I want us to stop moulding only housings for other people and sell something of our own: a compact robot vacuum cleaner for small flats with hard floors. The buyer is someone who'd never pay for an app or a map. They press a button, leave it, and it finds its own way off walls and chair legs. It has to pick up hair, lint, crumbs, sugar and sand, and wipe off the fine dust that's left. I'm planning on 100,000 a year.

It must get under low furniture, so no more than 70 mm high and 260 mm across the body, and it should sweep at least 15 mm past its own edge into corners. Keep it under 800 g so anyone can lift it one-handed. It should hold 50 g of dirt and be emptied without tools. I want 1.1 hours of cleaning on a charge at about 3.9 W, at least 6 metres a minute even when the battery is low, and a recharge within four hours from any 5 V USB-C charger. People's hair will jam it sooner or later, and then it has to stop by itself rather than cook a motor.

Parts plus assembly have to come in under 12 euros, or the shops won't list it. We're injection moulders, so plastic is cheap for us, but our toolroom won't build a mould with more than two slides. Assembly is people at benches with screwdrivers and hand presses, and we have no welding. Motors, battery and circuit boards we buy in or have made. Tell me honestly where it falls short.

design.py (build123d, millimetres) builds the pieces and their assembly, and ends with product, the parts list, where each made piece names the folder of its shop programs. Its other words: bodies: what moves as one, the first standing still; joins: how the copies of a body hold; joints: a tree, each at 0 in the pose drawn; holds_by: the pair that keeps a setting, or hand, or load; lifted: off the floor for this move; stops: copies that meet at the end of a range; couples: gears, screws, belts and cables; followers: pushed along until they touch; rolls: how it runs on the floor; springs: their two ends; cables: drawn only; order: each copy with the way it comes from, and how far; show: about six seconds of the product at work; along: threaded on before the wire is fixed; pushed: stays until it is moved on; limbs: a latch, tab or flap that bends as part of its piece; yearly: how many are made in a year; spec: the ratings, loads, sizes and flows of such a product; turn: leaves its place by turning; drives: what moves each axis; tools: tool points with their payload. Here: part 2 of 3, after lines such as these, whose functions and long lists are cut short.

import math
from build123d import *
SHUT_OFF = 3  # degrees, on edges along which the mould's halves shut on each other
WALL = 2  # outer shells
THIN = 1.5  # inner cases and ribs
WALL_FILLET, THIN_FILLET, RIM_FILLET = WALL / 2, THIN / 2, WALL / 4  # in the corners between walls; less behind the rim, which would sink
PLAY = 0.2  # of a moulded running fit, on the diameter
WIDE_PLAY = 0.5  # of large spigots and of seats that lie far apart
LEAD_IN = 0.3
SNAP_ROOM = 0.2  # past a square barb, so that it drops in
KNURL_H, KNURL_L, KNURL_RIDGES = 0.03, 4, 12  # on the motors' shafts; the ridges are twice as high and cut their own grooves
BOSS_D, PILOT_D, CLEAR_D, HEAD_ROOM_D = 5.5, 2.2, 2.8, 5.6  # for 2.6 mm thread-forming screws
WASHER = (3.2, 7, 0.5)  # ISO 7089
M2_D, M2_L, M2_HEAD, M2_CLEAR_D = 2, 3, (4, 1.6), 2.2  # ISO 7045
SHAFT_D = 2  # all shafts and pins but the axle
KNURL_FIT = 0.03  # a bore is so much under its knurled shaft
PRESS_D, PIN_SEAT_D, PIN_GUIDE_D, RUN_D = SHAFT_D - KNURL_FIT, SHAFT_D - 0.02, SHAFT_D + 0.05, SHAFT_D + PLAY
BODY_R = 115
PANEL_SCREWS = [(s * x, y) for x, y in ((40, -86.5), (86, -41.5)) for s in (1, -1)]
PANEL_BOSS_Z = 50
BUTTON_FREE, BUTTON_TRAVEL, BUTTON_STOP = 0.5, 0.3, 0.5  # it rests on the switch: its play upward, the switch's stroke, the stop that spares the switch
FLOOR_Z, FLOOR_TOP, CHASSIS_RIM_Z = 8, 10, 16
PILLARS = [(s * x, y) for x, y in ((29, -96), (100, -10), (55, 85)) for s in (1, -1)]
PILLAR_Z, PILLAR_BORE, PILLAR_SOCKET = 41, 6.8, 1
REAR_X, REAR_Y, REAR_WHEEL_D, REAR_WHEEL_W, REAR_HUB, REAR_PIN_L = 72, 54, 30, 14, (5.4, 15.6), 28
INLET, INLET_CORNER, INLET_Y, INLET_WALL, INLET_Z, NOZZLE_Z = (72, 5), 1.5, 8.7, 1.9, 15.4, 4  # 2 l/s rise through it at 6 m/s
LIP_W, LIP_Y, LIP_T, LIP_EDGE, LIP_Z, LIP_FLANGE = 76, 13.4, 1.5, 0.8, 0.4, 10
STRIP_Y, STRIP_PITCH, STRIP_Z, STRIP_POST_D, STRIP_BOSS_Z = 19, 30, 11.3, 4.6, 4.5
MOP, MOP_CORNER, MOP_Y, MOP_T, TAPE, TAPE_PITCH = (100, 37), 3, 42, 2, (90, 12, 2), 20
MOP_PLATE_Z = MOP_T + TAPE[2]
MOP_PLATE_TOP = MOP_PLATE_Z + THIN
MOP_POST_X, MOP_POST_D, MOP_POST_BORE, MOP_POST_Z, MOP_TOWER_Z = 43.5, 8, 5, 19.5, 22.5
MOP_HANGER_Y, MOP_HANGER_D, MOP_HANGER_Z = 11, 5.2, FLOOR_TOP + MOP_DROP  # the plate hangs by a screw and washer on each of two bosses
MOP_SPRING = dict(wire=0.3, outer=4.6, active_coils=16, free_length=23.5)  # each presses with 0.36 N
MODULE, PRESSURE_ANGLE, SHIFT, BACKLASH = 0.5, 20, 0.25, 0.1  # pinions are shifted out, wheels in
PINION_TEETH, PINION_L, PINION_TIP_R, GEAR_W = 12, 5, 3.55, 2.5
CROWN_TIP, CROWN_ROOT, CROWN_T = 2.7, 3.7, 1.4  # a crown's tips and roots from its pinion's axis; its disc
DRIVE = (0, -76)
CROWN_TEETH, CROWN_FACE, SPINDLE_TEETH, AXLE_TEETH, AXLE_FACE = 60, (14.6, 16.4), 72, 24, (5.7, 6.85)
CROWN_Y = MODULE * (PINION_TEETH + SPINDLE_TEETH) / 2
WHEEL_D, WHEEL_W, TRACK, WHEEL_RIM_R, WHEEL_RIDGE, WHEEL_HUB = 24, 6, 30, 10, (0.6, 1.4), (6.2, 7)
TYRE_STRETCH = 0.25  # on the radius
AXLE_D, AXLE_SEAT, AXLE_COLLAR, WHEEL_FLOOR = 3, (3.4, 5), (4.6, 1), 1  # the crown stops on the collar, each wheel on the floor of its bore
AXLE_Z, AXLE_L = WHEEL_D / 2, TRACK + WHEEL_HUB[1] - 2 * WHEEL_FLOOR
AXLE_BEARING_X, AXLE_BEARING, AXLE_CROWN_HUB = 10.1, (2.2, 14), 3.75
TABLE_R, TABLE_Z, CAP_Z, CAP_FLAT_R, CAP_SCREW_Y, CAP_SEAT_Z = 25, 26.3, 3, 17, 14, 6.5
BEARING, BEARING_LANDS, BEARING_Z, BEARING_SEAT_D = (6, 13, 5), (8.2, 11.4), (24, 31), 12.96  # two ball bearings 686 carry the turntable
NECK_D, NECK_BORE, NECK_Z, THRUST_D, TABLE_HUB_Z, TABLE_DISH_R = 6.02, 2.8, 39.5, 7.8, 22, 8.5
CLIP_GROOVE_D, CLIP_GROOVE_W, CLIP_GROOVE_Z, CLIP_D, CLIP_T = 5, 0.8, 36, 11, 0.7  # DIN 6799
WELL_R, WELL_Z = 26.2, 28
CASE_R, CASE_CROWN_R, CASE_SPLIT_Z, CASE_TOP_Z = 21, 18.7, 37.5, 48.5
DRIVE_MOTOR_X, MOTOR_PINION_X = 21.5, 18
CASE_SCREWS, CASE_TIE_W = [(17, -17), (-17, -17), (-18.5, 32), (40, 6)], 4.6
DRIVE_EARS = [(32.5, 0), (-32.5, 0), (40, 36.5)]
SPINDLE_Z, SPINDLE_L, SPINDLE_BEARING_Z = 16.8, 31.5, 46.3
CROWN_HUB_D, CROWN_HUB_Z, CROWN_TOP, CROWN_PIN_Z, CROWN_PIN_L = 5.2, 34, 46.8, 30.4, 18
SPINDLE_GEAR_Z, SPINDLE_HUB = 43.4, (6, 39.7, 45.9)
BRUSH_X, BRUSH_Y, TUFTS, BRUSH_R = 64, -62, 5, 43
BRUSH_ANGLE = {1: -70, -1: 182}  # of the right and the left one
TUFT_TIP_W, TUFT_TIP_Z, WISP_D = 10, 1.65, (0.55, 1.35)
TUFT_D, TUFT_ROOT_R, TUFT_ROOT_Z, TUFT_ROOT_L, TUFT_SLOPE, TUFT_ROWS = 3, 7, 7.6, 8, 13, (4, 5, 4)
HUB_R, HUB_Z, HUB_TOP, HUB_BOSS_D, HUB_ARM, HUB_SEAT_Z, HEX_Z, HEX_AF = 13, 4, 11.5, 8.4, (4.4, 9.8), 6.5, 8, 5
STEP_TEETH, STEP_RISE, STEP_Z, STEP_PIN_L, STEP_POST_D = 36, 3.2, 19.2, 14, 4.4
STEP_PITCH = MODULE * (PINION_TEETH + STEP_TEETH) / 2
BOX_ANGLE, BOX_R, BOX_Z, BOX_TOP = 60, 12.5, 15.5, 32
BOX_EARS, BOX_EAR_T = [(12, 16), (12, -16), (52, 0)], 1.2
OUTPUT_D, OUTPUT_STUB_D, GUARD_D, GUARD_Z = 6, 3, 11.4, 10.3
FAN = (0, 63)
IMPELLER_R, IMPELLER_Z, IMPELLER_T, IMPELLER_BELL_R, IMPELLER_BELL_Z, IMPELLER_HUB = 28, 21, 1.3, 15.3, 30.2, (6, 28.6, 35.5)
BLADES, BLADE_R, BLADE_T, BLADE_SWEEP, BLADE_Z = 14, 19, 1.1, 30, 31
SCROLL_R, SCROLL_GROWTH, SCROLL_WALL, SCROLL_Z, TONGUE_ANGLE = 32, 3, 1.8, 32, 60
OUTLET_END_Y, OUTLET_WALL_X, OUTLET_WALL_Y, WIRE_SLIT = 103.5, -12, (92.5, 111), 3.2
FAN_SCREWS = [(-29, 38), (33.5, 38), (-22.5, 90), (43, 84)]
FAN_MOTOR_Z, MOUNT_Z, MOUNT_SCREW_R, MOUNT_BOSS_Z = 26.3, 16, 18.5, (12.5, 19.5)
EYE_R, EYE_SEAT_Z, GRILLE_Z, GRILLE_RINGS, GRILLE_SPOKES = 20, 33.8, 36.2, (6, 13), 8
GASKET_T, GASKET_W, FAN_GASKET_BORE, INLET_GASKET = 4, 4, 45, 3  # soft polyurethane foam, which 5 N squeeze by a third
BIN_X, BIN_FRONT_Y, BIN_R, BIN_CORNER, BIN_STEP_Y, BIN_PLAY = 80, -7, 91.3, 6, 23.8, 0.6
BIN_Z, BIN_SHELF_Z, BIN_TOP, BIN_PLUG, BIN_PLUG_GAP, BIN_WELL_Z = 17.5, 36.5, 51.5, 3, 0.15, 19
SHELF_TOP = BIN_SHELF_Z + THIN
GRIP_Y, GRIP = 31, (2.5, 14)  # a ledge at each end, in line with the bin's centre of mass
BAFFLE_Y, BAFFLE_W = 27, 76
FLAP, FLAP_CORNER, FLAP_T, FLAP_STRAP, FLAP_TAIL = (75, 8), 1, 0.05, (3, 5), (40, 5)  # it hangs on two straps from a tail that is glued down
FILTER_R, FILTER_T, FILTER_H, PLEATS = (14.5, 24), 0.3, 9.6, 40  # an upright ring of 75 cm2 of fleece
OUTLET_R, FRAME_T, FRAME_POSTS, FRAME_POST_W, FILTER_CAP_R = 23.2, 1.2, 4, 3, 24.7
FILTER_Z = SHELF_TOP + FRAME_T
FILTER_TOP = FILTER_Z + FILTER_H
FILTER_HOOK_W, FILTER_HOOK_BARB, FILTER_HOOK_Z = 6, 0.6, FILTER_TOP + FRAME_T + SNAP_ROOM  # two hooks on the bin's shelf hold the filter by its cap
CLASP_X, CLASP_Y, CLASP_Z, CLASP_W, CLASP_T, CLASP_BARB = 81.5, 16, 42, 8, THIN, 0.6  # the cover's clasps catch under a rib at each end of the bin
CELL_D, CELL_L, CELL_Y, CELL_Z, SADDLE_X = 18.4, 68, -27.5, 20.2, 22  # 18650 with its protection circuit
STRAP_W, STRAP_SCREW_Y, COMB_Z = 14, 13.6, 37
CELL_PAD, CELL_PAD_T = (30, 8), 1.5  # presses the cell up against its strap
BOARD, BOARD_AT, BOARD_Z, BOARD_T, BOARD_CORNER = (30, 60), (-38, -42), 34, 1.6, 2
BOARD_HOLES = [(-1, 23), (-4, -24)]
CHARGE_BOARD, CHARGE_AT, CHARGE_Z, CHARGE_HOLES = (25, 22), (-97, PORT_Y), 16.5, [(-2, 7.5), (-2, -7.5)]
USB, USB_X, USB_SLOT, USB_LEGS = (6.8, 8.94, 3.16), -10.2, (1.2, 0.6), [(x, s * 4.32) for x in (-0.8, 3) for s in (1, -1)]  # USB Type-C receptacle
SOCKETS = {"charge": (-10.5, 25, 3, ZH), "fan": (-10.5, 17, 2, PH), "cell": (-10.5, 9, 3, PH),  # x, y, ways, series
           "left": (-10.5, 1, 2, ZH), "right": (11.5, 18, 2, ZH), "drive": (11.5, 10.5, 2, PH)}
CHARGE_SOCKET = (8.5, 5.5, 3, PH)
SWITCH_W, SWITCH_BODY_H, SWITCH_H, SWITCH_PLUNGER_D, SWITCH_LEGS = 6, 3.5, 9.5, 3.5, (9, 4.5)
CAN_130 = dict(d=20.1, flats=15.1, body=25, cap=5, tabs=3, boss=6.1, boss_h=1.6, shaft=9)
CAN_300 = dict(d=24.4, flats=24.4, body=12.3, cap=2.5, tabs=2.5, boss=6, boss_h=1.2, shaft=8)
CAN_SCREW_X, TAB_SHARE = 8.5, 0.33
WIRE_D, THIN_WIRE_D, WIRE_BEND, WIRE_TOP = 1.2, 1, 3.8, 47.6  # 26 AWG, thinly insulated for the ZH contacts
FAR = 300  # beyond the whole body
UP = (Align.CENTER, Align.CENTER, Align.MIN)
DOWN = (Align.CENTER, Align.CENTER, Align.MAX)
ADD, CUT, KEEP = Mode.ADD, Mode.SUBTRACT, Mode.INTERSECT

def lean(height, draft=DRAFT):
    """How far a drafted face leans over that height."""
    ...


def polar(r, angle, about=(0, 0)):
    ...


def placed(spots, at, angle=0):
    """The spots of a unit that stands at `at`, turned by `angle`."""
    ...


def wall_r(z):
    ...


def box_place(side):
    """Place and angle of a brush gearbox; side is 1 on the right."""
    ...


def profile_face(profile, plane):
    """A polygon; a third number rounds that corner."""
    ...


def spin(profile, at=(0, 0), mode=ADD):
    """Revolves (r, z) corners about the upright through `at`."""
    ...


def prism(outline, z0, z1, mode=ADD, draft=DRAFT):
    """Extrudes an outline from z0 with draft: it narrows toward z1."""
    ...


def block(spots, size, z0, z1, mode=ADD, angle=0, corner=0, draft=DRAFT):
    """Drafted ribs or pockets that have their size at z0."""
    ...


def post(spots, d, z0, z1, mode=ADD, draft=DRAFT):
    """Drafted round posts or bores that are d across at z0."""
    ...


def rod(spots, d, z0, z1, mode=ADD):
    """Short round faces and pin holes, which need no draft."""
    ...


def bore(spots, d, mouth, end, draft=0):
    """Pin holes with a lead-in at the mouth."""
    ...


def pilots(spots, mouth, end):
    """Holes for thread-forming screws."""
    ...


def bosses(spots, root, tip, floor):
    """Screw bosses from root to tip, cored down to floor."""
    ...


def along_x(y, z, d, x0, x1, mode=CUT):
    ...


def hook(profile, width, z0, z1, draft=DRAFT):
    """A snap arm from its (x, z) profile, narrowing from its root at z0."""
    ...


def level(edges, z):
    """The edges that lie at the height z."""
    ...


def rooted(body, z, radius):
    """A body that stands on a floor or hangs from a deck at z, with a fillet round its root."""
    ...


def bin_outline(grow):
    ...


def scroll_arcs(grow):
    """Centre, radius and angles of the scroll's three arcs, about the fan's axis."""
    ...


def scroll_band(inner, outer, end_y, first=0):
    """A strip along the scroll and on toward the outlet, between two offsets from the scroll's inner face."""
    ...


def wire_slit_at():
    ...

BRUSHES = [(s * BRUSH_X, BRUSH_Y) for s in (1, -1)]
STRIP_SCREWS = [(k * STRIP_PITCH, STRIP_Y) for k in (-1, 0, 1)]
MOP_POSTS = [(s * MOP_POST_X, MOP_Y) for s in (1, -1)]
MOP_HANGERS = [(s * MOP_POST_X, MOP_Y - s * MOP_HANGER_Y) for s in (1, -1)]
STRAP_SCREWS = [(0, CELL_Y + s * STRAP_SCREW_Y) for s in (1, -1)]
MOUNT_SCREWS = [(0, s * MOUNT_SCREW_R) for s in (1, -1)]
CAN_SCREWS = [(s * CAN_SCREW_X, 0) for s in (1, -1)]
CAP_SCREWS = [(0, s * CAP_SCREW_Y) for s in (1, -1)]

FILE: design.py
def make_rear_wheel():
    r, half, hub_r, hub = REAR_WHEEL_D / 2, REAR_WHEEL_W / 2, REAR_HUB[0] / 2, REAR_HUB[1] / 2
    with BuildPart() as wheel:
        with BuildSketch(Plane.XZ):
            with BuildLine():
                ThreePointArc((r - 1, half), (r, 0), (r - 1, -half))
                inside = [(r - 1, half), (r - 2.4, half), (r - 2.5, THIN / 2), (hub_r + 0.1, THIN / 2), (hub_r, hub), (RUN_D / 2 + LEAD_IN, hub), (RUN_D / 2, hub - LEAD_IN)]
                Polyline(*inside, *[(x, -z) for x, z in inside[::-1]])
            make_face()
        revolve(axis=Axis.Z)
    return wheel.part


def make_lip():
    top = FLOOR_TOP + LIP_T
    with BuildPart() as lip:
        section = [(LIP_Y, top), (LIP_Y + LIP_FLANGE, top), (LIP_Y + LIP_FLANGE, FLOOR_TOP), (LIP_Y + LIP_T, FLOOR_TOP), (LIP_Y + 0.15 + LIP_EDGE, LIP_Z), (LIP_Y + 0.15, LIP_Z), (LIP_Y, FLOOR_TOP)]
        extrude(profile_face(section, Plane.YZ), LIP_W / 2, both=True)
        block([(0, 0)], (LIP_W, FAR), top, LIP_Z, KEEP)
        rod(STRIP_SCREWS, STRIP_POST_D + PLAY, FLOOR_TOP, top, CUT)
    return lip.part


def make_strip():
    with BuildPart() as strip:
        block([(0, LIP_Y + LIP_FLANGE / 2)], (LIP_W, LIP_FLANGE), STRIP_Z, STRIP_Z + WALL, corner=2)
        rod(STRIP_SCREWS, CLEAR_D, STRIP_Z, STRIP_Z + WALL, CUT)
    return strip.part


def make_strap():
    """Its origin lies on the cell's axis."""
    r, arch = CELL_D / 2, CELL_D + 2 * PLAY
    with BuildPart() as strap:
        along_x(0, -PLAY, arch + 2 * THIN, -STRAP_W / 2, STRAP_W / 2, ADD)
        block([(0, 0)], (STRAP_W, FAR), 0, 2 * r, KEEP, draft=SHUT_OFF)
        block([(0, 0)], (STRAP_W, 2 * STRAP_SCREW_Y + 6), 0, WALL, corner=2, draft=SHUT_OFF)
        # two fingers guide the leads that cross the body
        block([(0, s * 4) for s in (1, -1)], (4, 1.2), r - 1, COMB_Z - CELL_Z)
        along_x(0, -PLAY, arch, -STRAP_W, STRAP_W)
        rod([(0, s * STRAP_SCREW_Y) for s in (1, -1)], CLEAR_D, 0, WALL, CUT)
    return strap.part


def make_cell_pad():
    with BuildPart() as pad:
        with BuildSketch():
            RectangleRounded(*CELL_PAD, 1)
        extrude(amount=CELL_PAD_T)
    return pad.part


def make_mop_plate():
    posts, hangers = ([(x, y - MOP_Y) for x, y in spots] for spots in (MOP_POSTS, MOP_HANGERS))
    with BuildPart() as plate:
        with BuildSketch(Plane.XY.offset(MOP_PLATE_Z)):
            RectangleRounded(*MOP, MOP_CORNER)
        extrude(amount=THIN)
        post(posts, MOP_POST_D, MOP_PLATE_TOP, MOP_POST_Z)
        chamfer(plate.edges().group_by(Axis.Z)[-1], LEAD_IN)
        post(posts, MOP_POST_BORE + 2 * lean(MOP_POST_Z - MOP_PLATE_TOP), MOP_POST_Z, MOP_PLATE_TOP, CUT)
        post(hangers, MOP_HANGER_D + 2 * lean(MOP_HANGER_Z - MOP_PLATE_TOP), MOP_PLATE_TOP, MOP_HANGER_Z)
        pilots(hangers, MOP_HANGER_Z, MOP_PLATE_TOP - LEAD_IN)
    return plate.part


def make_mop_spring():
    r, length = MOP_SPRING["outer"] / 2, MOP_TOWER_Z - MOP_PLATE_TOP
    with BuildPart() as spring:
        Cylinder(r, length, align=UP)
        Cylinder(r - MOP_SPRING["wire"], length, align=UP, mode=CUT)
    return spring.part


def make_mop():
    with BuildPart() as mop:
        with BuildSketch():
            RectangleRounded(*MOP, MOP_CORNER)
        extrude(amount=MOP_T)
    return mop.part


# ---------------------------------------------------------------- gears

def tooth_angle(teeth, r):
    """Half the angle that an involute tooth fills at the radius r."""
    pressure, shift = math.radians(PRESSURE_ANGLE), SHIFT if teeth == PINION_TEETH else -SHIFT
    roll = math.acos(min(1, MODULE * teeth / 2 * math.cos(pressure) / r))
    thick = MODULE * (math.pi / 2 + 2 * shift * math.tan(pressure)) - BACKLASH / 2
    return thick / (MODULE * teeth) + math.tan(pressure) - pressure - math.tan(roll) + roll


def spur(teeth, z0, z1):
    """Adds a spur gear, one tooth of which points to +x."""
    pitch_r, shift = MODULE * teeth / 2, SHIFT if teeth == PINION_TEETH else -SHIFT
    root, tip = pitch_r - MODULE * (1.25 - shift), PINION_TIP_R if teeth == PINION_TEETH else pitch_r + MODULE * (1 + shift)
    start = max(root, pitch_r * math.cos(math.radians(PRESSURE_ANGLE)))
    on = lambda r, side, turn=0: polar(r, side * math.degrees(tooth_angle(teeth, r)) + turn)
    with BuildLine(mode=Mode.PRIVATE) as tooth:
        for side in (1, -1):
            if start > root:
                Line(on(root, side), on(start, side))
            ThreePointArc(on(start, side), on((start + tip) / 2, side), on(tip, side))
        Line(on(tip, -1), on(tip, 1))
        Line(on(root, 1), on(root, -1, 360 / teeth))
    outline = Face(Wire([edge.rotate(Axis.Z, 360 * k / teeth) for k in range(teeth) for edge in tooth.edges()]))
    extrude(Pos(0, 0, z0) * outline, z1 - z0, dir=(0, 0, 1))


def crown_teeth(teeth, face):
    """Adds face-gear teeth that hang under z = 0, with a gap toward +x."""
    sections = []
    for r in face:
        rolling = r * PINION_TEETH / teeth
        slope = math.tan(math.acos(MODULE * PINION_TEETH / 2 * math.cos(math.radians(PRESSURE_ANGLE)) / rolling))
        thick = 2 * math.pi * r / teeth - 2 * rolling * tooth_angle(PINION_TEETH, rolling) - BACKLASH
        root, tip = (thick / 2 + (depth - rolling) * slope for depth in (CROWN_ROOT, CROWN_TIP))
        sections.append(profile_face([(-root, 0), (-tip, CROWN_TIP - CROWN_ROOT), (tip, CROWN_TIP - CROWN_ROOT), (root, 0)], Plane.YZ.offset(r)))
    tooth = loft(sections, mode=Mode.PRIVATE)
    with PolarLocations(0, teeth, start_angle=180 / teeth):
        add(tooth)


def make_pinion():
    with BuildPart() as pinion:
        spur(PINION_TEETH, 0, PINION_L)
        bore([(0, 0)], PRESS_D, 0, PINION_L)
    return pinion.part


def make_crown_gear():
    """The roots of its face teeth lie on z = 0."""
    zero = CASE_SPLIT_Z + CROWN_ROOT
    with BuildPart() as gear:
        rod([(0, 0)], 2 * CROWN_FACE[1] + 0.4, 0, CROWN_T)
        crown_teeth(CROWN_TEETH, CROWN_FACE)
        spur(PINION_TEETH, CROWN_T, CROWN_TOP - zero)
        post([(0, 0)], CROWN_HUB_D, 0, CROWN_HUB_Z - zero)
        bore([(0, 0)], RUN_D, CROWN_HUB_Z - zero, CROWN_TOP - zero)
    return gear.part


def make_spindle_gear():
    d, foot, top = SPINDLE_HUB[0], SPINDLE_HUB[1] - SPINDLE_GEAR_Z, SPINDLE_HUB[2] - SPINDLE_GEAR_Z
    with BuildPart() as gear:
        spur(SPINDLE_TEETH, 0, GEAR_W)
        rod([(0, 0)], MODULE * SPINDLE_TEETH - 5, THIN, GEAR_W, CUT)
        post([(0, 0)], d, 0, foot)
        rod([(0, 0)], d, 0, top)
        bore([(0, 0)], PRESS_D, foot, top)
    return gear.part


def make_axle_crown():
    with BuildPart() as gear:
        rod([(0, 0)], 2 * AXLE_FACE[1] + 0.4, 0, CROWN_T)
        crown_teeth(AXLE_TEETH, AXLE_FACE)
        post([(0, 0)], WHEEL_HUB[0], CROWN_T, CROWN_T + AXLE_CROWN_HUB)
        bore([(0, 0)], AXLE_SEAT[0] - KNURL_FIT, 0, CROWN_T + AXLE_CROWN_HUB)
    return gear.part


def make_step_gear():
    with BuildPart() as gear:
        spur(PINION_TEETH, 0, STEP_RISE)
        spur(STEP_TEETH, STEP_RISE, STEP_RISE + GEAR_W)
        bore([(0, 0)], RUN_D, 0, STEP_RISE + GEAR_W)
    return gear.part


def hexagon(across):
    with BuildSketch() as outline:
        RegularPolygon(across / 2, 6, major_radius=False)
    return outline.sketch


def make_output_gear():
    with BuildPart() as gear:
        spur(STEP_TEETH, STEP_Z, STEP_Z + GEAR_W)
        post([(0, 0)], OUTPUT_D + 2 * lean(STEP_Z - HUB_TOP), STEP_Z, HUB_TOP)
        prism(hexagon(HEX_AF), HUB_TOP, HEX_Z)
        post([(0, 0)], OUTPUT_STUB_D + PLAY, STEP_Z + GEAR_W, BOX_TOP - WALL)
        pilots([(0, 0)], HEX_Z, STEP_Z + 1)
    return gear.part


# ---------------------------------------------------------------- drive unit, about the swivel's axis

def make_wire_shaft(length):
    with BuildPart() as shaft:
        Cylinder(SHAFT_D / 2, length, align=UP)
        chamfer(shaft.edges().filter_by(GeomType.CIRCLE), 0.2)
    return shaft.part


def make_spindle():
    return make_wire_shaft(SPINDLE_L)


def axle_profile():
    r, point, collar = AXLE_D / 2, 0.2, AXLE_L / 2 + CROWN_ROOT
    (seat_d, seat_l), (collar_d, collar_l) = AXLE_SEAT, AXLE_COLLAR
    return [(0, 0), (r - point, 0), (r, point), (r, collar - collar_l), (collar_d / 2, collar - collar_l), (collar_d / 2, collar), (seat_d / 2, collar), (seat_d / 2, collar + seat_l - 0.5), (r, collar + seat_l),
            (r, AXLE_L - point), (r - point, AXLE_L), (0, AXLE_L)]


def make_axle():
    with BuildPart() as axle:
        spin(axle_profile())
    return axle.part


def make_drive_wheel():
    """Its bore is shut toward +z."""
    r, half, (ridge_h, ridge_w), (hub_d, hub_l) = WHEEL_RIM_R, WHEEL_W / 2, WHEEL_RIDGE, WHEEL_HUB
    side = [(r + ridge_h, ridge_w / 2 - 0.3), (r, ridge_w / 2 + 0.3), (r, half - LEAD_IN), (r - LEAD_IN, half), (r - 1.3, half), (r - 1.35, THIN / 2), (hub_d / 2 + 0.05, THIN / 2), (hub_d / 2, hub_l / 2), (0, hub_l / 2)]
    with BuildPart() as wheel:
        spin(side + [(x, -z) for x, z in side[::-1]])
        bore([(0, 0)], AXLE_D - KNURL_FIT, -hub_l / 2, hub_l / 2 - WHEEL_FLOOR)
    return wheel.part


def make_tyre():
    r, half, (ridge_h, ridge_w) = WHEEL_RIM_R - TYRE_STRETCH, WHEEL_W / 2, WHEEL_RIDGE
    side = [(r + ridge_h, ridge_w / 2 - 0.3), (r, ridge_w / 2 + 0.3), (r, half), (WHEEL_D / 2, half, 1.2)]
    with BuildPart() as tyre:
        spin(side + [(p[0], -p[1], *p[2:]) for p in side[::-1]])
    return tyre.part


AXLE_BEARINGS = [(s * AXLE_BEARING_X, 0) for s in (1, -1)]


def make_turntable():
    under, r, neck_r = TABLE_Z - THIN, TABLE_R, NECK_D / 2
    groove, dish_r, dish_z = CLIP_GROOVE_Z, TABLE_DISH_R, TABLE_HUB_Z + THIN
    with BuildPart() as table:
        # the top is dished between the wheels for the lower bearing, whose inner ring stands on the neck's shoulder
        spin([(0, TABLE_HUB_Z), (dish_r + THIN - 0.05, TABLE_HUB_Z), (dish_r + THIN, under), (r - THIN - lean(under - FLOOR_Z), under, 0.5), (r - THIN, FLOOR_Z), (r, FLOOR_Z), (r - lean(TABLE_Z - FLOOR_Z), TABLE_Z, 2),
              (dish_r + 0.05, TABLE_Z), (dish_r, dish_z), (THRUST_D / 2, dish_z), (THRUST_D / 2, BEARING_Z[0]), (neck_r, BEARING_Z[0]), (neck_r, groove), (CLIP_GROOVE_D / 2, groove), (CLIP_GROOVE_D / 2, groove + CLIP_GROOVE_W),
              (neck_r, groove + CLIP_GROOVE_W), (neck_r, NECK_Z - 1), (neck_r - 0.5, NECK_Z), (0, NECK_Z)])
        # the spindle's lower bearing; the neck clears it
        bore([(0, 0)], RUN_D, TABLE_HUB_Z, WELL_Z)
        post([(0, 0)], NECK_BORE, NECK_Z, WELL_Z, CUT)
        # upper halves of the axle's bearings
        block(AXLE_BEARINGS, [s + 2 * lean(under - AXLE_Z) for s in AXLE_BEARING], under, AXLE_Z)
        along_x(0, AXLE_Z, AXLE_D + PLAY, -TRACK / 2, TRACK / 2)
        bosses(CAP_SCREWS, under, CAP_SEAT_Z + WALL, under - 0.3)
    return table.part


def cap_profile():
    r, spigot = TABLE_R, TABLE_R - THIN - WIDE_PLAY / 2
    return [(0, CAP_Z), (CAP_FLAT_R, CAP_Z), (r, FLOOR_Z - 1), (r, FLOOR_Z), (spigot, FLOOR_Z), (spigot, FLOOR_Z + 1.2), (spigot - LEAD_IN, FLOOR_Z + THIN), (spigot - 1.2, FLOOR_Z + THIN), (spigot - 1.25, FLOOR_Z - 0.8),
            (CAP_FLAT_R - 0.45, CAP_Z + THIN), (0, CAP_Z + THIN)]


def make_table_cap():
    with BuildPart() as cap:
        spin(cap_profile())
        block([(s * TRACK / 2, 0) for s in (1, -1)], (WHEEL_W + 1.4, WHEEL_D), CAP_Z, FLOOR_Z + THIN, CUT, corner=1)
        block(AXLE_BEARINGS, [s + 2 * lean(AXLE_Z - CAP_Z - THIN) for s in AXLE_BEARING], CAP_Z + THIN, AXLE_Z)
        along_x(0, AXLE_Z, AXLE_D + PLAY, -TRACK / 2, TRACK / 2)
        post(CAP_SCREWS, HEAD_ROOM_D + 2.6, CAP_Z + 1, CAP_SEAT_Z + WALL)
        post(CAP_SCREWS, HEAD_ROOM_D, CAP_Z, CAP_SEAT_Z, CUT)
        rod(CAP_SCREWS, CLEAR_D, CAP_SEAT_Z, CAP_SEAT_Z + WALL, CUT)
    return cap.part


MOTOR_END_X = DRIVE_MOTOR_X + CAN_130["body"]
CASE_TIES = list(zip(CASE_SCREWS, [(0, 0), (0, 0), (0, CROWN_Y), (CASE_SCREWS[3][0], CROWN_Y)]))  # each screw, and where its ear points


def case_shape(inset, z0, z1, mode=ADD):
    """The gear case and motor bay, less `inset` all round, narrowing from z0 to z1."""
    post([(0, 0)], 2 * (CASE_R - inset), z0, z1, mode)
    post([(0, CROWN_Y)], 2 * (CASE_CROWN_R - inset), z0, z1, mode)
    length = MOTOR_END_X + PLAY + THIN - inset
    block([(length / 2, CROWN_Y)], (length, CAN_130["d"] + 0.6 + 2 * (THIN - inset)), z0, z1, mode)


def terminal_gap(way, mode=CUT):
    """Where the motor's rear boss and terminals pass the end wall."""
    along_x(CROWN_Y, CASE_SPLIT_Z, CAN_130["boss"] + 0.1, DRIVE_MOTOR_X - 3, MOTOR_END_X + 2.5, mode)
    block([(MOTOR_END_X + 1, CROWN_Y)], (3, 2 * TAB_SHARE * CAN_130["d"] + 2), CASE_SPLIT_Z, CASE_SPLIT_Z + way * THIN, mode)


def motor_cradle(floor):
    """What each half of the case has to hold the motor by its front boss, its flats and its end cap."""
    way = math.copysign(1, floor - CASE_SPLIT_Z)
    block([(DRIVE_MOTOR_X - THIN / 2 - 0.1, CROWN_Y)], (THIN, CAN_130["d"] + 2), floor, CASE_SPLIT_Z)
    block([(DRIVE_MOTOR_X + x, CROWN_Y) for x in (4, 17)], (1.2, 12), floor, CASE_SPLIT_Z + way * CAN_130["flats"] / 2)
    terminal_gap(way)


def make_drive_case():
    floor = WELL_Z + THIN
    with BuildPart() as case:
        # a plate with a spigot shuts the well
        rod([(0, 0)], 2 * (WELL_R + THIN), WELL_Z, floor)
        spigot = WELL_R - lean(WELL_Z - FLOOR_Z) - WIDE_PLAY / 2
        spin([(spigot - 1.3, WELL_Z), (spigot - 1.3, WELL_Z - 1.2), (spigot - LEAD_IN, WELL_Z - 1.2), (spigot, WELL_Z - 1.2 + LEAD_IN), (spigot, WELL_Z)])
        with BuildSketch(Plane.XY.offset(WELL_Z)):
            for (x, y), (u, v) in [*zip(DRIVE_EARS, [(0, 0), (0, 0), (DRIVE_EARS[2][0], CROWN_Y)]), *CASE_TIES[2:]]:
                SlotCenterPoint(((x + u) / 2, (y + v) / 2), (x, y), 7)
        extrude(amount=THIN)
        case_shape(-lean(CASE_SPLIT_Z - WELL_Z), WELL_Z, CASE_SPLIT_Z)
        for (x, y), (u, v) in CASE_TIES:
            block([((x + u) / 2, (y + v) / 2)], (math.hypot(x - u, y - v), CASE_TIE_W), floor, CASE_SPLIT_Z, angle=math.degrees(math.atan2(y - v, x - u)))
        case_shape(THIN, CASE_SPLIT_Z, floor, CUT)
        bosses(CASE_SCREWS, floor, CASE_SPLIT_Z, floor)
        rod(DRIVE_EARS, CLEAR_D, WELL_Z, floor, CUT)
        motor_cradle(floor)
        # a bearing is pressed in from each end of the hub, up to the ledge between them; the seat of the crown gear's pin
        low, ledge, top = BEARING_Z[0] + LEAD_IN, BEARING_Z[0] + BEARING[2], BEARING_Z[1] + BEARING[2]
        post([(0, 0)], BEARING[1] + 2 * THIN + PLAY, floor, top)
        post([(0, 0)], BEARING[1] + 2 * THIN, WELL_Z, low)
        rod([(0, 0)], BEARING_LANDS[1], low, top, CUT)
        bore([(0, 0)], BEARING_SEAT_D, low, ledge)
        bore([(0, 0)], BEARING_SEAT_D, top, BEARING_Z[1])
        post([(0, CROWN_Y)], BOSS_D, floor, CROWN_HUB_Z)
        bore([(0, CROWN_Y)], PIN_SEAT_D, CROWN_HUB_Z, CROWN_PIN_Z)
    return case.part


def make_drive_cover():
    ceiling = CASE_TOP_Z - THIN
    with BuildPart() as cover:
        with BuildSketch(Plane.XY.offset(CASE_SPLIT_Z)):
            for (x, y), (u, v) in CASE_TIES:
                SlotCenterPoint(((x + u) / 2, (y + v) / 2), (x, y), 6.4)
        extrude(amount=WALL)
        case_shape(0, CASE_SPLIT_Z, CASE_TOP_Z)
        case_shape(THIN, CASE_SPLIT_Z, ceiling, CUT)
        rod(CASE_SCREWS, CLEAR_D, CASE_SPLIT_Z, CASE_SPLIT_Z + WALL, CUT)
        motor_cradle(ceiling)
        # a peg over the motor's pinion keeps the crown gear in mesh
        post([(sum(CROWN_FACE) / 2, CROWN_Y)], 2.5, ceiling, CASE_SPLIT_Z + CROWN_ROOT + CROWN_T + PLAY)
        # the spindle's upper bearing
        rod([(0, 0)], BOSS_D, ceiling, SPINDLE_BEARING_Z)
        bore([(0, 0)], RUN_D, SPINDLE_BEARING_Z, CASE_TOP_Z)
        bore([(0, CROWN_Y)], PIN_GUIDE_D, ceiling, CASE_TOP_Z)
    return cover.part


# ---------------------------------------------------------------- brush unit, about the brush's axis

STEP_PINS = [(k * STEP_PITCH, 0) for k in (1, 2)]
BRUSH_MOTOR_X = 3 * STEP_PITCH
BOX_FLOOR = BOX_Z + THIN


def box_outline(inset=0, ears=False):
    with BuildSketch() as outline:
        SlotCenterPoint((BRUSH_MOTOR_X / 2, 0), (BRUSH_MOTOR_X, 0), 2 * (BOX_R - inset))
        for x, y in BOX_EARS if ears else []:
            SlotCenterPoint(((x + min(x, BRUSH_MOTOR_X)) / 2, y / 2), (x, y), 6.4)
    return outline.sketch

def make_box_base():
    with BuildPart() as base:
        extrude(Pos(0, 0, BOX_Z) * box_outline(ears=True), THIN)
        rod(BOX_EARS, CLEAR_D, BOX_Z, BOX_FLOOR, CUT)
        # the output bearing ends in a collar that keeps hair out
        r, guard = (OUTPUT_D + PLAY) / 2, GUARD_D / 2
        spin([(r + lean(STEP_Z - HUB_TOP), STEP_Z), (r + THIN, STEP_Z), (r + THIN, BOX_FLOOR), (guard, BOX_Z), (guard - 0.1, GUARD_Z), (HUB_BOSS_D / 2 + 0.4, GUARD_Z), (HUB_BOSS_D / 2 + 0.35, HUB_TOP + PLAY), (r, HUB_TOP + PLAY)])
        post([(0, 0)], 2 * (r + lean(STEP_Z - HUB_TOP)), STEP_Z, HUB_TOP, CUT)
        for k, spot in enumerate(STEP_PINS):
            post([spot], STEP_POST_D, BOX_FLOOR, STEP_Z + k * STEP_RISE)
            bore([spot], PIN_SEAT_D, STEP_Z + k * STEP_RISE, BOX_FLOOR - 0.3)
    return base.part


def make_box_cover():
    ceiling = BOX_TOP - THIN
    motor_screws = placed(CAN_SCREWS, (BRUSH_MOTOR_X, 0), 90)
    with BuildPart() as cover:
        extrude(Pos(0, 0, BOX_FLOOR) * box_outline(ears=True), BOX_EAR_T)
        prism(box_outline(), BOX_FLOOR, BOX_TOP)
        prism(box_outline(THIN), BOX_FLOOR, ceiling, CUT)
        rod(BOX_EARS, CLEAR_D, BOX_FLOOR, BOX_FLOOR + BOX_EAR_T, CUT)
        post([(0, 0)], OUTPUT_STUB_D + 3, ceiling, ceiling - 4.5)
        bore([(0, 0)], OUTPUT_STUB_D + 1.5 * PLAY, ceiling - 4.5, ceiling)
        for k, spot in enumerate(STEP_PINS):
            tip = STEP_Z + (k + 1) * STEP_RISE + GEAR_W + PLAY
            post([spot], STEP_POST_D, ceiling, tip)
            bore([spot], PIN_GUIDE_D, tip, ceiling + 0.4)
        bore([(BRUSH_MOTOR_X, 0)], CAN_300["boss"] + 0.1, BOX_TOP, ceiling)
        rod(motor_screws, M2_CLEAR_D, ceiling, BOX_TOP, CUT)
    return cover.part


def tuft_place():
    """A tuft's root, with its z along its hole. That points below the floor, so the bristles press on it."""
    return Location((TUFT_ROOT_R, 0, TUFT_ROOT_Z), (0, 90 + TUFT_SLOPE, 0))


def make_hub_blank():
    with BuildPart() as hub:
        spin([(0, HUB_Z), (HUB_R - 0.1, HUB_Z, 0.6), (HUB_R, HUB_TOP), (HUB_R - THIN, HUB_TOP), (HUB_R - THIN - 0.1, HUB_Z + THIN), (0, HUB_Z + THIN)])
        post([(0, 0)], HUB_BOSS_D, HUB_Z + THIN, HUB_TOP)
        for k in range(TUFTS):
            inner, outer = TUFT_ROOT_R - 1.3, HUB_R - 1
            block([polar((inner + outer) / 2, 360 * k / TUFTS)], (outer - inner, HUB_ARM[0]), HUB_Z + THIN, HUB_ARM[1], angle=360 * k / TUFTS)
        prism(hexagon(HEX_AF + 0.1), HUB_TOP, HEX_Z, CUT)
        rod([(0, 0)], CLEAR_D, HUB_SEAT_Z, HEX_Z, CUT)
        post([(0, 0)], HEAD_ROOM_D, HUB_Z, HUB_SEAT_Z, CUT)
    return hub.part


def make_hub():
    with BuildPart() as hub:
        add(make_hub_blank())
        with PolarLocations(0, TUFTS):
            with Locations(tuft_place()):
                Cylinder(TUFT_D / 2, HUB_R, align=UP, mode=CUT)
    return hub.part


def make_tuft():
    """A bound root from which the filaments fan out in wisps, bent up by the floor."""
    end, pitch = Plane(tuft_place()).to_local_coords(Vector(BRUSH_R, 0, TUFT_TIP_Z)), WISP_D[0] + 0.05
    spread = (TUFT_TIP_W - WISP_D[1]) / (max(TUFT_ROWS) - 1)
    with BuildPart() as tuft:
        Cylinder(TUFT_D / 2 + 0.05, TUFT_ROOT_L, align=UP)
        for row, count in enumerate(TUFT_ROWS, -1):
            for k in range(count):
                across = k - (count - 1) / 2
                root, tip = Vector(row * pitch, across * pitch, TUFT_ROOT_L - 0.3), end + Vector(row * 1.5 * pitch, across * spread, 0)
                with Locations(Plane(root, z_dir=tip - root)):
                    Cone(WISP_D[0] / 2, WISP_D[1] / 2, (tip - root).length, align=UP)
    return tuft.part


# ---------------------------------------------------------------- fan and bin

def make_fan_mount():
    r, top = CAN_300["d"] / 2 + PLAY, FAN_MOTOR_Z + THIN
    with BuildPart() as mount:
        with BuildSketch(Plane.XY.offset(MOUNT_Z)):
            SlotCenterPoint((0, 0), MOUNT_SCREWS[0], 7)
        extrude(amount=WALL)
        spin([(0, MOUNT_Z), (r + THIN + 0.15, MOUNT_Z), (r + THIN, top, THIN + THIN_FILLET), (0, top)])
        spin([(0, MOUNT_Z), (r + 0.15, MOUNT_Z), (r, FAN_MOTOR_Z, THIN_FILLET), (0, FAN_MOTOR_Z)], mode=CUT)
        bore([(0, 0)], CAN_300["boss"] + 0.1, FAN_MOTOR_Z, top)
        rod(CAN_SCREWS, M2_CLEAR_D, FAN_MOTOR_Z, top, CUT)
        for end in MOUNT_BOSS_Z:
            post(MOUNT_SCREWS, BOSS_D + 0.1, MOUNT_Z, end)
        pilots(MOUNT_SCREWS, *MOUNT_BOSS_Z)
    return mount.part


def bell_profile(grow):
    r, z = IMPELLER_BELL_R + grow, IMPELLER_BELL_Z + grow
    return [(r, IMPELLER_Z + grow), (r - 0.15, z, 3.5 + grow), (0, z)]


def make_impeller():
    """It turns anticlockwise; the blades trail."""
    hub_d, hub_foot, hub_top = IMPELLER_HUB
    tip = IMPELLER_R - BLADE_T
    with BuildPart() as impeller:
        spin([(IMPELLER_R, IMPELLER_Z), (IMPELLER_R, IMPELLER_Z + IMPELLER_T), *bell_profile(IMPELLER_T), *bell_profile(0)[::-1]])
        with BuildSketch(mode=Mode.PRIVATE) as blade:
            SlotArc(RadiusArc((BLADE_R, 0), polar(tip, -BLADE_SWEEP), tip * 0.7, mode=Mode.PRIVATE), BLADE_T + 2 * lean(BLADE_Z - IMPELLER_Z))
        vane = prism(blade.sketch, IMPELLER_Z + IMPELLER_T, BLADE_Z, Mode.PRIVATE)
        with PolarLocations(0, BLADES):
            add(vane)
        rod([(0, 0)], hub_d, hub_foot, hub_top)
        # the floor of the bore stops on the shaft's end, and so sets the blades' gap
        bore([(0, 0)], PRESS_D, hub_foot, FAN_MOTOR_Z + CAN_300["shaft"])
    return impeller.part


def make_fan_cover():
    top, grille = SCROLL_Z + THIN, GRILLE_Z - THIN
    arcs = [((FAN[0] + c[0], FAN[1] + c[1]), r, a, b) for c, r, a, b in scroll_arcs(SCROLL_WALL + 0.2)]
    with BuildPart() as cover:
        with BuildSketch(Plane.XY.offset(SCROLL_Z)):
            with BuildLine():
                (c, r, _, _), side = arcs[0], OUTLET_WALL_X - SCROLL_WALL
                start = math.degrees(math.acos((side - c[0]) / r))
                rim = [CenterArc(c, r, max(a, start), b - max(a, start)) for c, r, a, b in arcs]
                Polyline(rim[-1] @ 1, ((rim[-1] @ 1).X, BODY_R), (side, BODY_R), rim[0] @ 0)
            make_face()
            Circle(wall_r(top) - WALL - 0.4, mode=KEEP)
            for x, y in FAN_SCREWS:
                SlotCenterPoint(((x + FAN[0]) / 2, (y + FAN[1]) / 2), (x, y), 7)
        extrude(amount=THIN)
        rod(FAN_SCREWS, CLEAR_D, SCROLL_Z, top, CUT)
        # a lip centres it in the scroll, and a tongue shuts the slit over the lead
        prism(scroll_band(-1.1, 0.1, FAN[1] + 25, first=1), SCROLL_Z, SCROLL_Z - 1.2)
        block([wire_slit_at()], (SCROLL_WALL, WIRE_SLIT + 0.3), SCROLL_Z, FLOOR_TOP + WIRE_D + 0.8)
        # intake: gasket seat, collar and grille
        rod([FAN], FAN_GASKET_BORE + 2 * (GASKET_W + 0.3), top, EYE_SEAT_Z)
        post([FAN], 2 * (EYE_R + THIN), EYE_SEAT_Z, GRILLE_Z)
        post([FAN], 2 * EYE_R, SCROLL_Z, GRILLE_Z, CUT)
        with BuildSketch(Plane.XY.offset(grille)):
            with Locations(FAN):
                for r in GRILLE_RINGS[::-1]:
                    Circle(r + 0.6)
                    Circle(r - 0.6, mode=CUT)
                with PolarLocations((GRILLE_RINGS[0] + EYE_R + 0.5) / 2, GRILLE_SPOKES):
                    Rectangle(EYE_R + 0.5 - GRILLE_RINGS[0], 1.2)
        extrude(amount=THIN)
    return cover.part


def make_fan_gasket():
    with BuildPart() as gasket:
        with BuildSketch():
            Circle(FAN_GASKET_BORE / 2 + GASKET_W)
            Circle(FAN_GASKET_BORE / 2, mode=CUT)
        extrude(amount=GASKET_T)
    return gasket.part


def make_inlet_gasket():
    with BuildPart() as gasket:
        with BuildSketch():
            RectangleRounded(*[s + 2 * INLET_GASKET for s in INLET], INLET_CORNER + INLET_GASKET)
            RectangleRounded(*INLET, INLET_CORNER, mode=CUT)
        extrude(amount=INLET_GASKET)
    return gasket.part


def bin_body(inset):
    """The bin's stepped shape, less `inset` all round: deep at the front, shallow over the fan."""
    deep_z, shelf_z = BIN_Z + inset, BIN_SHELF_Z + inset
    with BuildPart() as body:
        prism(bin_outline(-inset), BIN_TOP, deep_z)
        block([(0, BIN_STEP_Y - inset + FAR / 2)], (FAR, FAR), deep_z, shelf_z, CUT)
        fillet(level(body.edges(), shelf_z).sort_by(Axis.Y)[0], THIN_FILLET + inset)
        fillet([*level(body.edges(), deep_z), level(body.edges(), shelf_z).sort_by(Axis.Y)[-1]], THIN + THIN_FILLET - inset)
    return body.part


def bin_room():
    """The inlet rises in a chimney; the flap's ledge lies behind it, so that the dirt is thrown forward, away from the filter."""
    floor, ledge_w = BIN_Z + THIN, FLAP_TAIL[0] + THIN
    with BuildSketch() as plan:
        with Locations((0, INLET_Y)):
            RectangleRounded(*[s + 2 * THIN for s in INLET], INLET_CORNER + THIN)
            Rectangle(ledge_w, BAFFLE_Y - INLET_Y, align=(Align.CENTER, Align.MIN))
        fillet(plan.vertices().sort_by_distance((0, INLET_Y + INLET[1] / 2, 0))[:2], THIN_FILLET)
    with BuildPart() as room:
        add(bin_body(THIN))
        add(rooted(prism(plan.sketch, floor, SHELF_TOP, Mode.PRIVATE), floor, THIN_FILLET), mode=CUT)
    return room.part


def ledge_hollow(grow):
    """The room under the flap's ledge, from the chimney back past the bin's step."""
    front = INLET_Y + INLET[1] / 2 + INLET_WALL - grow
    with BuildPart() as hollow:
        block([(0, front + 10)], (FLAP_TAIL[0] - THIN + 2 * grow, 20), BIN_Z, BIN_SHELF_Z + grow, corner=THIN + grow)
        fillet(hollow.edges().group_by(Axis.Z)[-1], THIN_FILLET + grow)
    return hollow.part


def filter_hook():
    face, ledge, tip = FILTER_CAP_R, FILTER_HOOK_Z, BIN_TOP - PLAY
    barb, root = FILTER_CAP_R - FILTER_HOOK_BARB, face + lean(ledge - SHELF_TOP, SHUT_OFF)
    return hook([(root, SHELF_TOP), (root + FRAME_T + 0.05, SHELF_TOP), (face + FRAME_T, tip), (face + 0.1, tip), (barb, ledge + 0.2), (barb, ledge), (face, ledge)], FILTER_HOOK_W, SHELF_TOP, tip)


def filter_hook_windows(top):
    """Two notches in the outlet's edge, under the barbs; the fan's gasket shuts them."""
    slant = lean(FILTER_HOOK_Z - BIN_SHELF_Z, SHUT_OFF)
    block([FAN], (2 * (FILTER_CAP_R + slant), FILTER_HOOK_W + 2 * slant), BIN_SHELF_Z, top, CUT, draft=SHUT_OFF)


def make_bin():
    with BuildPart() as tray:
        add(bin_body(0))
        block([(s * BIN_X, CLASP_Y) for s in (1, -1)], (2 * (CLASP_X - BIN_X), WALL), BIN_TOP, CLASP_Z)
        block([(s * BIN_X, GRIP_Y) for s in (1, -1)], (2 * GRIP[0], GRIP[1]), BIN_TOP, BIN_TOP - WALL, corner=1)
        add(bin_room(), mode=CUT)
        add(ledge_hollow(0), mode=CUT)
        block([(0, INLET_Y)], INLET, BIN_Z, SHELF_TOP, CUT, corner=INLET_CORNER)
        # a baffle leads the air over the deep ends of the bin, where it drops its dirt
        add(rooted(block([(0, BAFFLE_Y)], (BAFFLE_W, THIN), SHELF_TOP, BIN_TOP - PLAY, Mode.PRIVATE), SHELF_TOP, THIN_FILLET))
        # outlet, and the filter's hooks
        rod([FAN], 2 * OUTLET_R, BIN_SHELF_Z, SHELF_TOP, CUT)
        filter_hook_windows(SHELF_TOP)
        with Locations(FAN):
            with PolarLocations(0, 2):
                add(filter_hook())
    return tray.part


CLASP_LEDGE_Z = CLASP_Z - SNAP_ROOM
CLASP_ROOT_X = CLASP_X + PLAY + lean(BIN_TOP - CLASP_LEDGE_Z, SHUT_OFF)


def clasp():
    face, barb, tip = CLASP_X + PLAY, CLASP_X - lean(BIN_TOP - CLASP_Z) - CLASP_BARB, CLASP_Z - 2.5
    return hook([(CLASP_ROOT_X + CLASP_T + 0.1, BIN_TOP), (face + CLASP_T, tip), (face, tip), (barb, CLASP_LEDGE_Z - 0.4), (barb, CLASP_LEDGE_Z), (face, CLASP_LEDGE_Z), (CLASP_ROOT_X, BIN_TOP)], CLASP_W, BIN_TOP, tip)


def clasp_windows():
    with BuildSketch() as windows:
        with Locations((0, CLASP_Y)):
            with PolarLocations(CLASP_ROOT_X, 2):
                Rectangle(CLASP_ROOT_X - BIN_X - 0.1, CLASP_W + 1, align=(Align.MAX, Align.CENTER))
    return windows.sketch


def make_bin_cover():
    with BuildPart() as cover:
        extrude(Pos(0, 0, BIN_TOP) * bin_outline(0), THIN)
        prism(bin_outline(-THIN - BIN_PLUG_GAP), BIN_TOP, BIN_TOP - BIN_PLUG)
        prism(bin_outline(-THIN - BIN_PLUG_GAP - 1.2), BIN_TOP - BIN_PLUG, BIN_TOP, CUT)
        # lifting a thumb tab swings its clasp open; the window over each barb lies outside the bin
        block([(s * (BIN_X + 1.5), CLASP_Y) for s in (1, -1)], (8, CLASP_W + 5), BIN_TOP, BIN_TOP + THIN, corner=2)
        extrude(Pos(0, 0, BIN_TOP) * clasp_windows(), THIN, mode=CUT)
        with Locations((0, CLASP_Y)):
            with PolarLocations(0, 2):
                add(clasp())
    return cover.part


def flap_outline():
    """Its origin lies over the middle of the chimney."""
    side = [(FLAP[0] / 2, -FLAP[1] / 2), (FLAP[0] / 2, FLAP[1] / 2), (FLAP_TAIL[0] / 2, FLAP[1] / 2), (FLAP_TAIL[0] / 2, FLAP[1] / 2 + FLAP_STRAP[1] + FLAP_TAIL[1])]
    return [(x, y, FLAP_CORNER) for x, y in side + [(-x, y) for x, y in side[::-1]]]


def flap_window():
    x, y = FLAP_TAIL[0] / 2 - FLAP_STRAP[0], FLAP[1] / 2
    return [(u, v, FLAP_CORNER) for u, v in ((-x, y), (x, y), (x, y + FLAP_STRAP[1]), (-x, y + FLAP_STRAP[1]))]


def make_flap():
    with BuildPart() as flap:
        extrude(profile_face(flap_outline(), Plane.XY), FLAP_T, dir=(0, 0, 1))
        extrude(profile_face(flap_window(), Plane.XY), FLAP_T, dir=(0, 0, 1), mode=CUT)
    return flap.part


def make_filter_frame():
    """Its spigot passes through the bin's outlet and seals on the fan's gasket; its posts carry the cap."""
    inner, spigot = FILTER_R[0] - FRAME_T - 0.1, OUTLET_R - BIN_PLUG_GAP
    with BuildPart() as frame:
        spin([(inner, SHELF_TOP), (spigot - FRAME_T, SHELF_TOP), (spigot - FRAME_T, BIN_SHELF_Z), (spigot - LEAD_IN, BIN_SHELF_Z), (spigot, BIN_SHELF_Z + LEAD_IN), (spigot, SHELF_TOP),
              (FILTER_R[1], SHELF_TOP), (FILTER_R[1], FILTER_Z), (inner, FILTER_Z)])
        for k in range(FRAME_POSTS):
            block([polar(inner + FRAME_T / 2 + 0.05, 360 * k / FRAME_POSTS)], (FRAME_T, FRAME_POST_W), FILTER_Z, FILTER_TOP, angle=360 * k / FRAME_POSTS)
    return frame.part


def make_filter_cap():
    """A ring centres it between the frame's posts."""
    r, top = FILTER_R[0] - FRAME_T - 0.05, FILTER_TOP + FRAME_T
    with BuildPart() as cap:
        spin([(0, top), (FILTER_CAP_R, top), (FILTER_CAP_R, FILTER_TOP + LEAD_IN), (FILTER_CAP_R - LEAD_IN, FILTER_TOP), (r, FILTER_TOP), (r, FILTER_TOP - 0.7), (r - LEAD_IN, FILTER_TOP - 1),
              (r - FRAME_T, FILTER_TOP - 1), (r - FRAME_T, FILTER_TOP), (0, FILTER_TOP)])
    return cap.part


# ---------------------------------------------------------------- boards

def socket_pins(x, y, ways, series):
    """A socket's pins lie along y, the first toward the front."""
    return [(x, y + (k - (ways - 1) / 2) * series["pitch"]) for k in range(ways)]


def bare_board(size, holes, sockets):
    with BuildPart() as board:
        with BuildSketch():
            RectangleRounded(*size, BOARD_CORNER)
        extrude(amount=BOARD_T)
        rod(holes, CLEAR_D, 0, BOARD_T, CUT)
        for *place, series in sockets:
            rod(socket_pins(*place, series), series["hole"], 0, BOARD_T, CUT)
    return board.part


def make_main_board():
    return bare_board(BOARD, BOARD_HOLES, SOCKETS.values())


def make_charge_board():
    with BuildPart() as board:
        add(bare_board(CHARGE_BOARD, CHARGE_HOLES, [CHARGE_SOCKET]))
        with BuildSketch():
            with Locations(*placed(USB_LEGS, (USB_X, 0))):
                SlotOverall(*USB_SLOT)
        extrude(amount=BOARD_T, mode=CUT)
    return board.part


# ---------------------------------------------------------------- bought parts

def make_can(can, tapped=()):
    """The front lies on z = 0, the shaft points to +z."""
    d, body = can["d"], can["body"]
    with BuildPart() as motor:
        spin([(0, 0), (d / 2, 0, 0.9), (d / 2, can["cap"] - body), (d / 2 - 0.5, can["cap"] - body), (d / 2 - 0.5, -body), (0, -body)])
        if can["flats"] < d:
            Box(2 * d, can["flats"], 3 * body, mode=KEEP)
        rod([(0, 0)], can["boss"], can["boss_h"], -body - can["tabs"] / 2)
        rod([(0, 0)], SHAFT_D + 0.04, can["boss_h"], -can["boss_h"] - 1, CUT)
        with Locations(*[(s * TAB_SHARE * d, 0, -body) for s in (1, -1)]):
            Box(0.4, d / 10, can["tabs"], align=DOWN)
        if tapped:
            rod(tapped, M2_D, 0, -3, CUT)
    return motor.part


def make_rotor(can):
    with BuildPart() as shaft:
        rod([(0, 0)], SHAFT_D, -can["boss_h"] - 0.9, can["shaft"])
        chamfer(shaft.edges().group_by(Axis.Z)[-1], 0.2)
        with Locations((0, 0, can["shaft"] - 0.7)):
            with PolarLocations(SHAFT_D / 2, KNURL_RIDGES):
                Box(2 * KNURL_H, 4 * KNURL_H, KNURL_L, align=DOWN)
    return shaft.part


def make_screw(d, length, head, point):
    r, h = head[0] / 2, head[1]
    with BuildPart() as screw:
        spin([(0, -length), (d / 2 - point, -length), (d / 2, 2 * point - length), (d / 2, 0), (r, 0), (r, h, h / 2), (0, h)])
        with Locations((0, 0, h)):
            for angle in (0, 90):
                Box(r * 1.1, d / 5, h * 0.6, rotation=(0, 0, angle), align=DOWN, mode=CUT)
    return screw.part


def make_washer():
    with BuildPart() as washer:
        rod([(0, 0)], WASHER[1], 0, WASHER[2])
        rod([(0, 0)], WASHER[0], 0, WASHER[2], CUT)
    return washer.part


def make_inner_ring():
    with BuildPart() as ring:
        rod([(0, 0)], BEARING_LANDS[0], 0, BEARING[2])
        rod([(0, 0)], BEARING[0], 0, BEARING[2], CUT)
    return ring.part


def make_outer_ring():
    """With its balls and shields, which stand back from its faces."""
    r, land, inner, width = BEARING[1] / 2, BEARING_LANDS[1] / 2, BEARING_LANDS[0] / 2 + 0.03, BEARING[2]
    with BuildPart() as ring:
        spin([(r, 0), (r, width), (land, width), (land, width - 0.3), (inner, width - 0.3), (inner, 0.3), (land, 0.3), (land, 0)])
    return ring.part


def make_e_clip():
    with BuildPart() as clip:
        with BuildSketch():
            Circle(CLIP_D / 2)
            Circle(CLIP_GROOVE_D / 2, mode=CUT)
            Polygon((0, -0.44 * CLIP_GROOVE_D), (CLIP_D / 4, -0.44 * CLIP_GROOVE_D), (CLIP_D, -CLIP_D / 2), (CLIP_D, CLIP_D / 2), (CLIP_D / 4, 0.44 * CLIP_GROOVE_D), (0, 0.44 * CLIP_GROOVE_D), align=None, mode=CUT)
        extrude(amount=CLIP_T)
    return clip.part


def make_cell():
    with BuildPart() as cell:
        Cylinder(CELL_D / 2, CELL_L)
        fillet(cell.edges().filter_by(GeomType.CIRCLE), 0.8)
    return cell.part


def make_filter():
    """Each fold's inside radius is one thickness."""
    mid, pitch = 1.5 * FILTER_T, 360 / PLEATS
    inner, outer = Vector(FILTER_R[0] + 2 * FILTER_T, 0), Vector(*polar(FILTER_R[1] - 2 * FILTER_T, pitch / 2))
    span, start = outer - inner, (inner + outer) / 2
    heading, leg = math.degrees(math.atan2(span.Y, span.X) - math.asin(2 * mid / span.length)), math.sqrt(span.length ** 2 - 4 * mid ** 2)
    outer_fold, inner_fold = 180 + pitch - 2 * heading, 180 - 2 * heading
    with BuildSketch() as fold:
        with BuildLine():
            out = PolarLine(start, leg / 2, heading)
            crest = JernArc(out @ 1, out % 1, mid, outer_fold)
            back = PolarLine(crest @ 1, leg, heading + outer_fold)
            root = JernArc(back @ 1, back % 1, mid, -inner_fold)
            PolarLine(root @ 1, leg / 2, heading + outer_fold - inner_fold)
        trace(line_width=FILTER_T)
    with BuildPart() as cloth:
        with BuildSketch():
            with PolarLocations(0, PLEATS):
                add(fold.sketch)
        extrude(amount=FILTER_H, dir=(0, 0, 1))
    return cloth.part


def make_tape():
    with BuildPart() as tape:
        Box(*TAPE, align=UP)
    return tape.part


def make_socket(ways, series):
    depth, off, h, floor, wall = (series[size] for size in ("depth", "off", "h", "floor", "wall"))
    length = (ways - 1) * series["pitch"] + 2 * series["end"]
    with BuildPart() as socket:
        with Locations((off, 0, 0)):
            Box(depth, length, h, align=UP)
        with Locations((off, 0, floor)):
            Box(depth - 2 * wall, length - 2 * wall, h, align=UP, mode=CUT)
        with Locations((off - depth / 2, 0, floor)):
            Box(2, 1.2, h, align=UP, mode=CUT)  # keyway
        rod(socket_pins(0, 0, ways, series), 0.6, 0, -BOARD_T - 1.5)
    return socket.part


def make_plug(ways, series):
    depth, off, h, floor, wall = (series[size] for size in ("depth", "off", "h", "floor", "wall"))
    length = (ways - 1) * series["pitch"] + 2 * series["end"]
    with BuildPart() as plug:
        with Locations((off, 0, floor)):
            Box(depth - 2 * wall + 0.02, length - 2 * wall + 0.02, h - floor, align=UP)
        with Locations((off, 0, h)):
            Box(depth, length, series["mated"] - h, align=UP)
        with Locations((off - depth / 2 + 0.5, 0, floor)):
            Box(1, 1, h - floor, align=UP)  # key
    return plug.part


def make_usb_socket():
    """Its mouth faces -x."""
    depth, width, height = USB
    with BuildPart() as socket:
        with BuildSketch(Plane.YZ.offset(-depth / 2)):
            with Locations((0, height / 2)):
                RectangleRounded(width, height, height / 2 - 0.1)
        extrude(amount=depth)
        with Locations(*[(x, y, height / 2) for x, y in USB_LEGS]):
            Box(0.7, 0.26, height / 2 + 1, align=DOWN)
        with BuildSketch(Plane.YZ.offset(-depth / 2)):
            with Locations((0, height / 2)):
                SlotOverall(width - 0.6, height - 0.6)
                Rectangle(6.7, 0.7, mode=CUT)  # tongue
        extrude(amount=depth - 0.6, mode=CUT)
    return socket.part


def make_switch():
    with BuildPart() as switch:
        Box(SWITCH_W, SWITCH_W, SWITCH_BODY_H, align=UP)
        with GridLocations(0, SWITCH_LEGS[1], 1, 2):
            Box(SWITCH_LEGS[0], 0.7, 0.3, align=UP)
        rod([(0, 0)], SWITCH_PLUNGER_D + PLAY, SWITCH_BODY_H, SWITCH_BODY_H - 0.8 - BUTTON_TRAVEL, CUT)
    return switch.part


def make_plunger():
    with BuildPart() as plunger:
        rod([(0, 0)], SWITCH_PLUNGER_D, SWITCH_BODY_H - 0.8, SWITCH_H)
        chamfer(plunger.edges().group_by(Axis.Z)[-1], 0.15)
    return plunger.part


# ---------------------------------------------------------------- assembly

def at(spot, z=0, angle=0):
    return Location((*spot, z), (0, 0, angle))


def upside_down(spot, z, angle=0):
    return at(spot, z, angle) * Rot(180, 0, 0)


def brush_angles(side):
    """Angles of the output gear, the two step gears and the motor's pinion, so that their teeth mesh."""
    line, angles = box_place(side)[1], [BRUSH_ANGLE[side]]
    for _ in range(3):
        angles.append(line + 180 + 180 / PINION_TEETH - (angles[-1] - line) * STEP_TEETH / PINION_TEETH)
    return angles


def in_box(side, x):
    return placed([(x, 0)], *box_place(side))[0]


SIDES = (1, -1)
CROWN_AT = (DRIVE[0], DRIVE[1] + CROWN_Y)
BOARD_TOP, CHARGE_TOP = BOARD_Z + BOARD_T, CHARGE_Z + BOARD_T
FLAP_HINGE_Y = (FLAP[1] + FLAP_STRAP[1]) / 2
TO_X, TO_MINUS_X = Rot(0, 90, 0), Rot(0, -90, 0)
SCREWS = {
    "body": [upside_down(spot, PILLAR_Z - WALL) for spot in PILLARS],
    "panel": [upside_down(spot, PANEL_BOSS_Z - WALL) for spot in PANEL_SCREWS],
    "strip": [at(spot, STRIP_Z + WALL) for spot in STRIP_SCREWS],
    "strap": [at(spot, CELL_Z + WALL) for spot in STRAP_SCREWS],
    "cap": [upside_down(spot, CAP_SEAT_Z) for spot in placed(CAP_SCREWS, DRIVE)],
    "case": [at(spot, CASE_SPLIT_Z + WALL) for spot in placed(CASE_SCREWS, DRIVE)],
    "drive": [at(spot, WELL_Z + THIN) for spot in placed(DRIVE_EARS, DRIVE)],
    "gearbox": [at(spot, BOX_FLOOR + BOX_EAR_T) for s in SIDES for spot in placed(BOX_EARS, *box_place(s))],
    "brush": [upside_down(spot, HUB_SEAT_Z) for spot in BRUSHES],
    "mount": [upside_down(spot, MOUNT_BOSS_Z[0] - WALL) for spot in placed(MOUNT_SCREWS, FAN)],
    "fan": [at(spot, SCROLL_Z + THIN) for spot in FAN_SCREWS],
    "board": [at(spot, BOARD_TOP) for spot in placed(BOARD_HOLES, BOARD_AT)] + [at(spot, CHARGE_TOP) for spot in placed(CHARGE_HOLES, CHARGE_AT)],
}


def socket_at(name):
    return placed([SOCKETS[name][:2]], BOARD_AT)[0]


def copies(name, count, first=1):
    return [f"{name}-{first + k}" for k in range(count)]


def screws(where):
    before = list(SCREWS)[:list(SCREWS).index(where)]
    return copies("Screw", len(SCREWS[where]), 1 + sum(len(SCREWS[k]) for k in before))


def above(*names, travel=60):
    return {"put": list(names), "from": [0, 0, 1], "travel": travel}


def below(*names, travel=60):
    return {"put": list(names), "from": [0, 0, -1], "travel": travel}


def beside(way, *names, travel=40):
    return {"put": list(names), "from": [*way, 0], "travel": travel}


def wire(colour, *corners, d=WIRE_D):
    """A wire along a line of corners, each of them rounded."""
    points = [Vector(c) for c in corners]
    ways = [(b - a).normalized() for a, b in zip(points, points[1:])]
    through = [(points[0], ways[0])]
    for corner, before, after in zip(points[1:], ways, ways[1:]):
        back = max(WIRE_BEND * math.tan(math.radians(before.get_angle(after)) / 2), 1.5)
        through += [(corner - before * back, before), (corner + after * back, after)]
    through.append((points[-1], ways[-1]))
    return {"d": d, "finish": f"{colour} plastic", "through": [["frame", [round(v, 2) for v in p], [round(v, 3) for v in w]] for p, w in through]}


def from_plug(name, pin):
    """A wire's first two corners: out of its plug and up to just under the deck."""
    ways, series = SOCKETS[name][2:]
    x, y = socket_pins(*socket_at(name), ways, series)[pin]
    return (x, y, BOARD_TOP + series["mated"]), (x, y, WIRE_TOP)
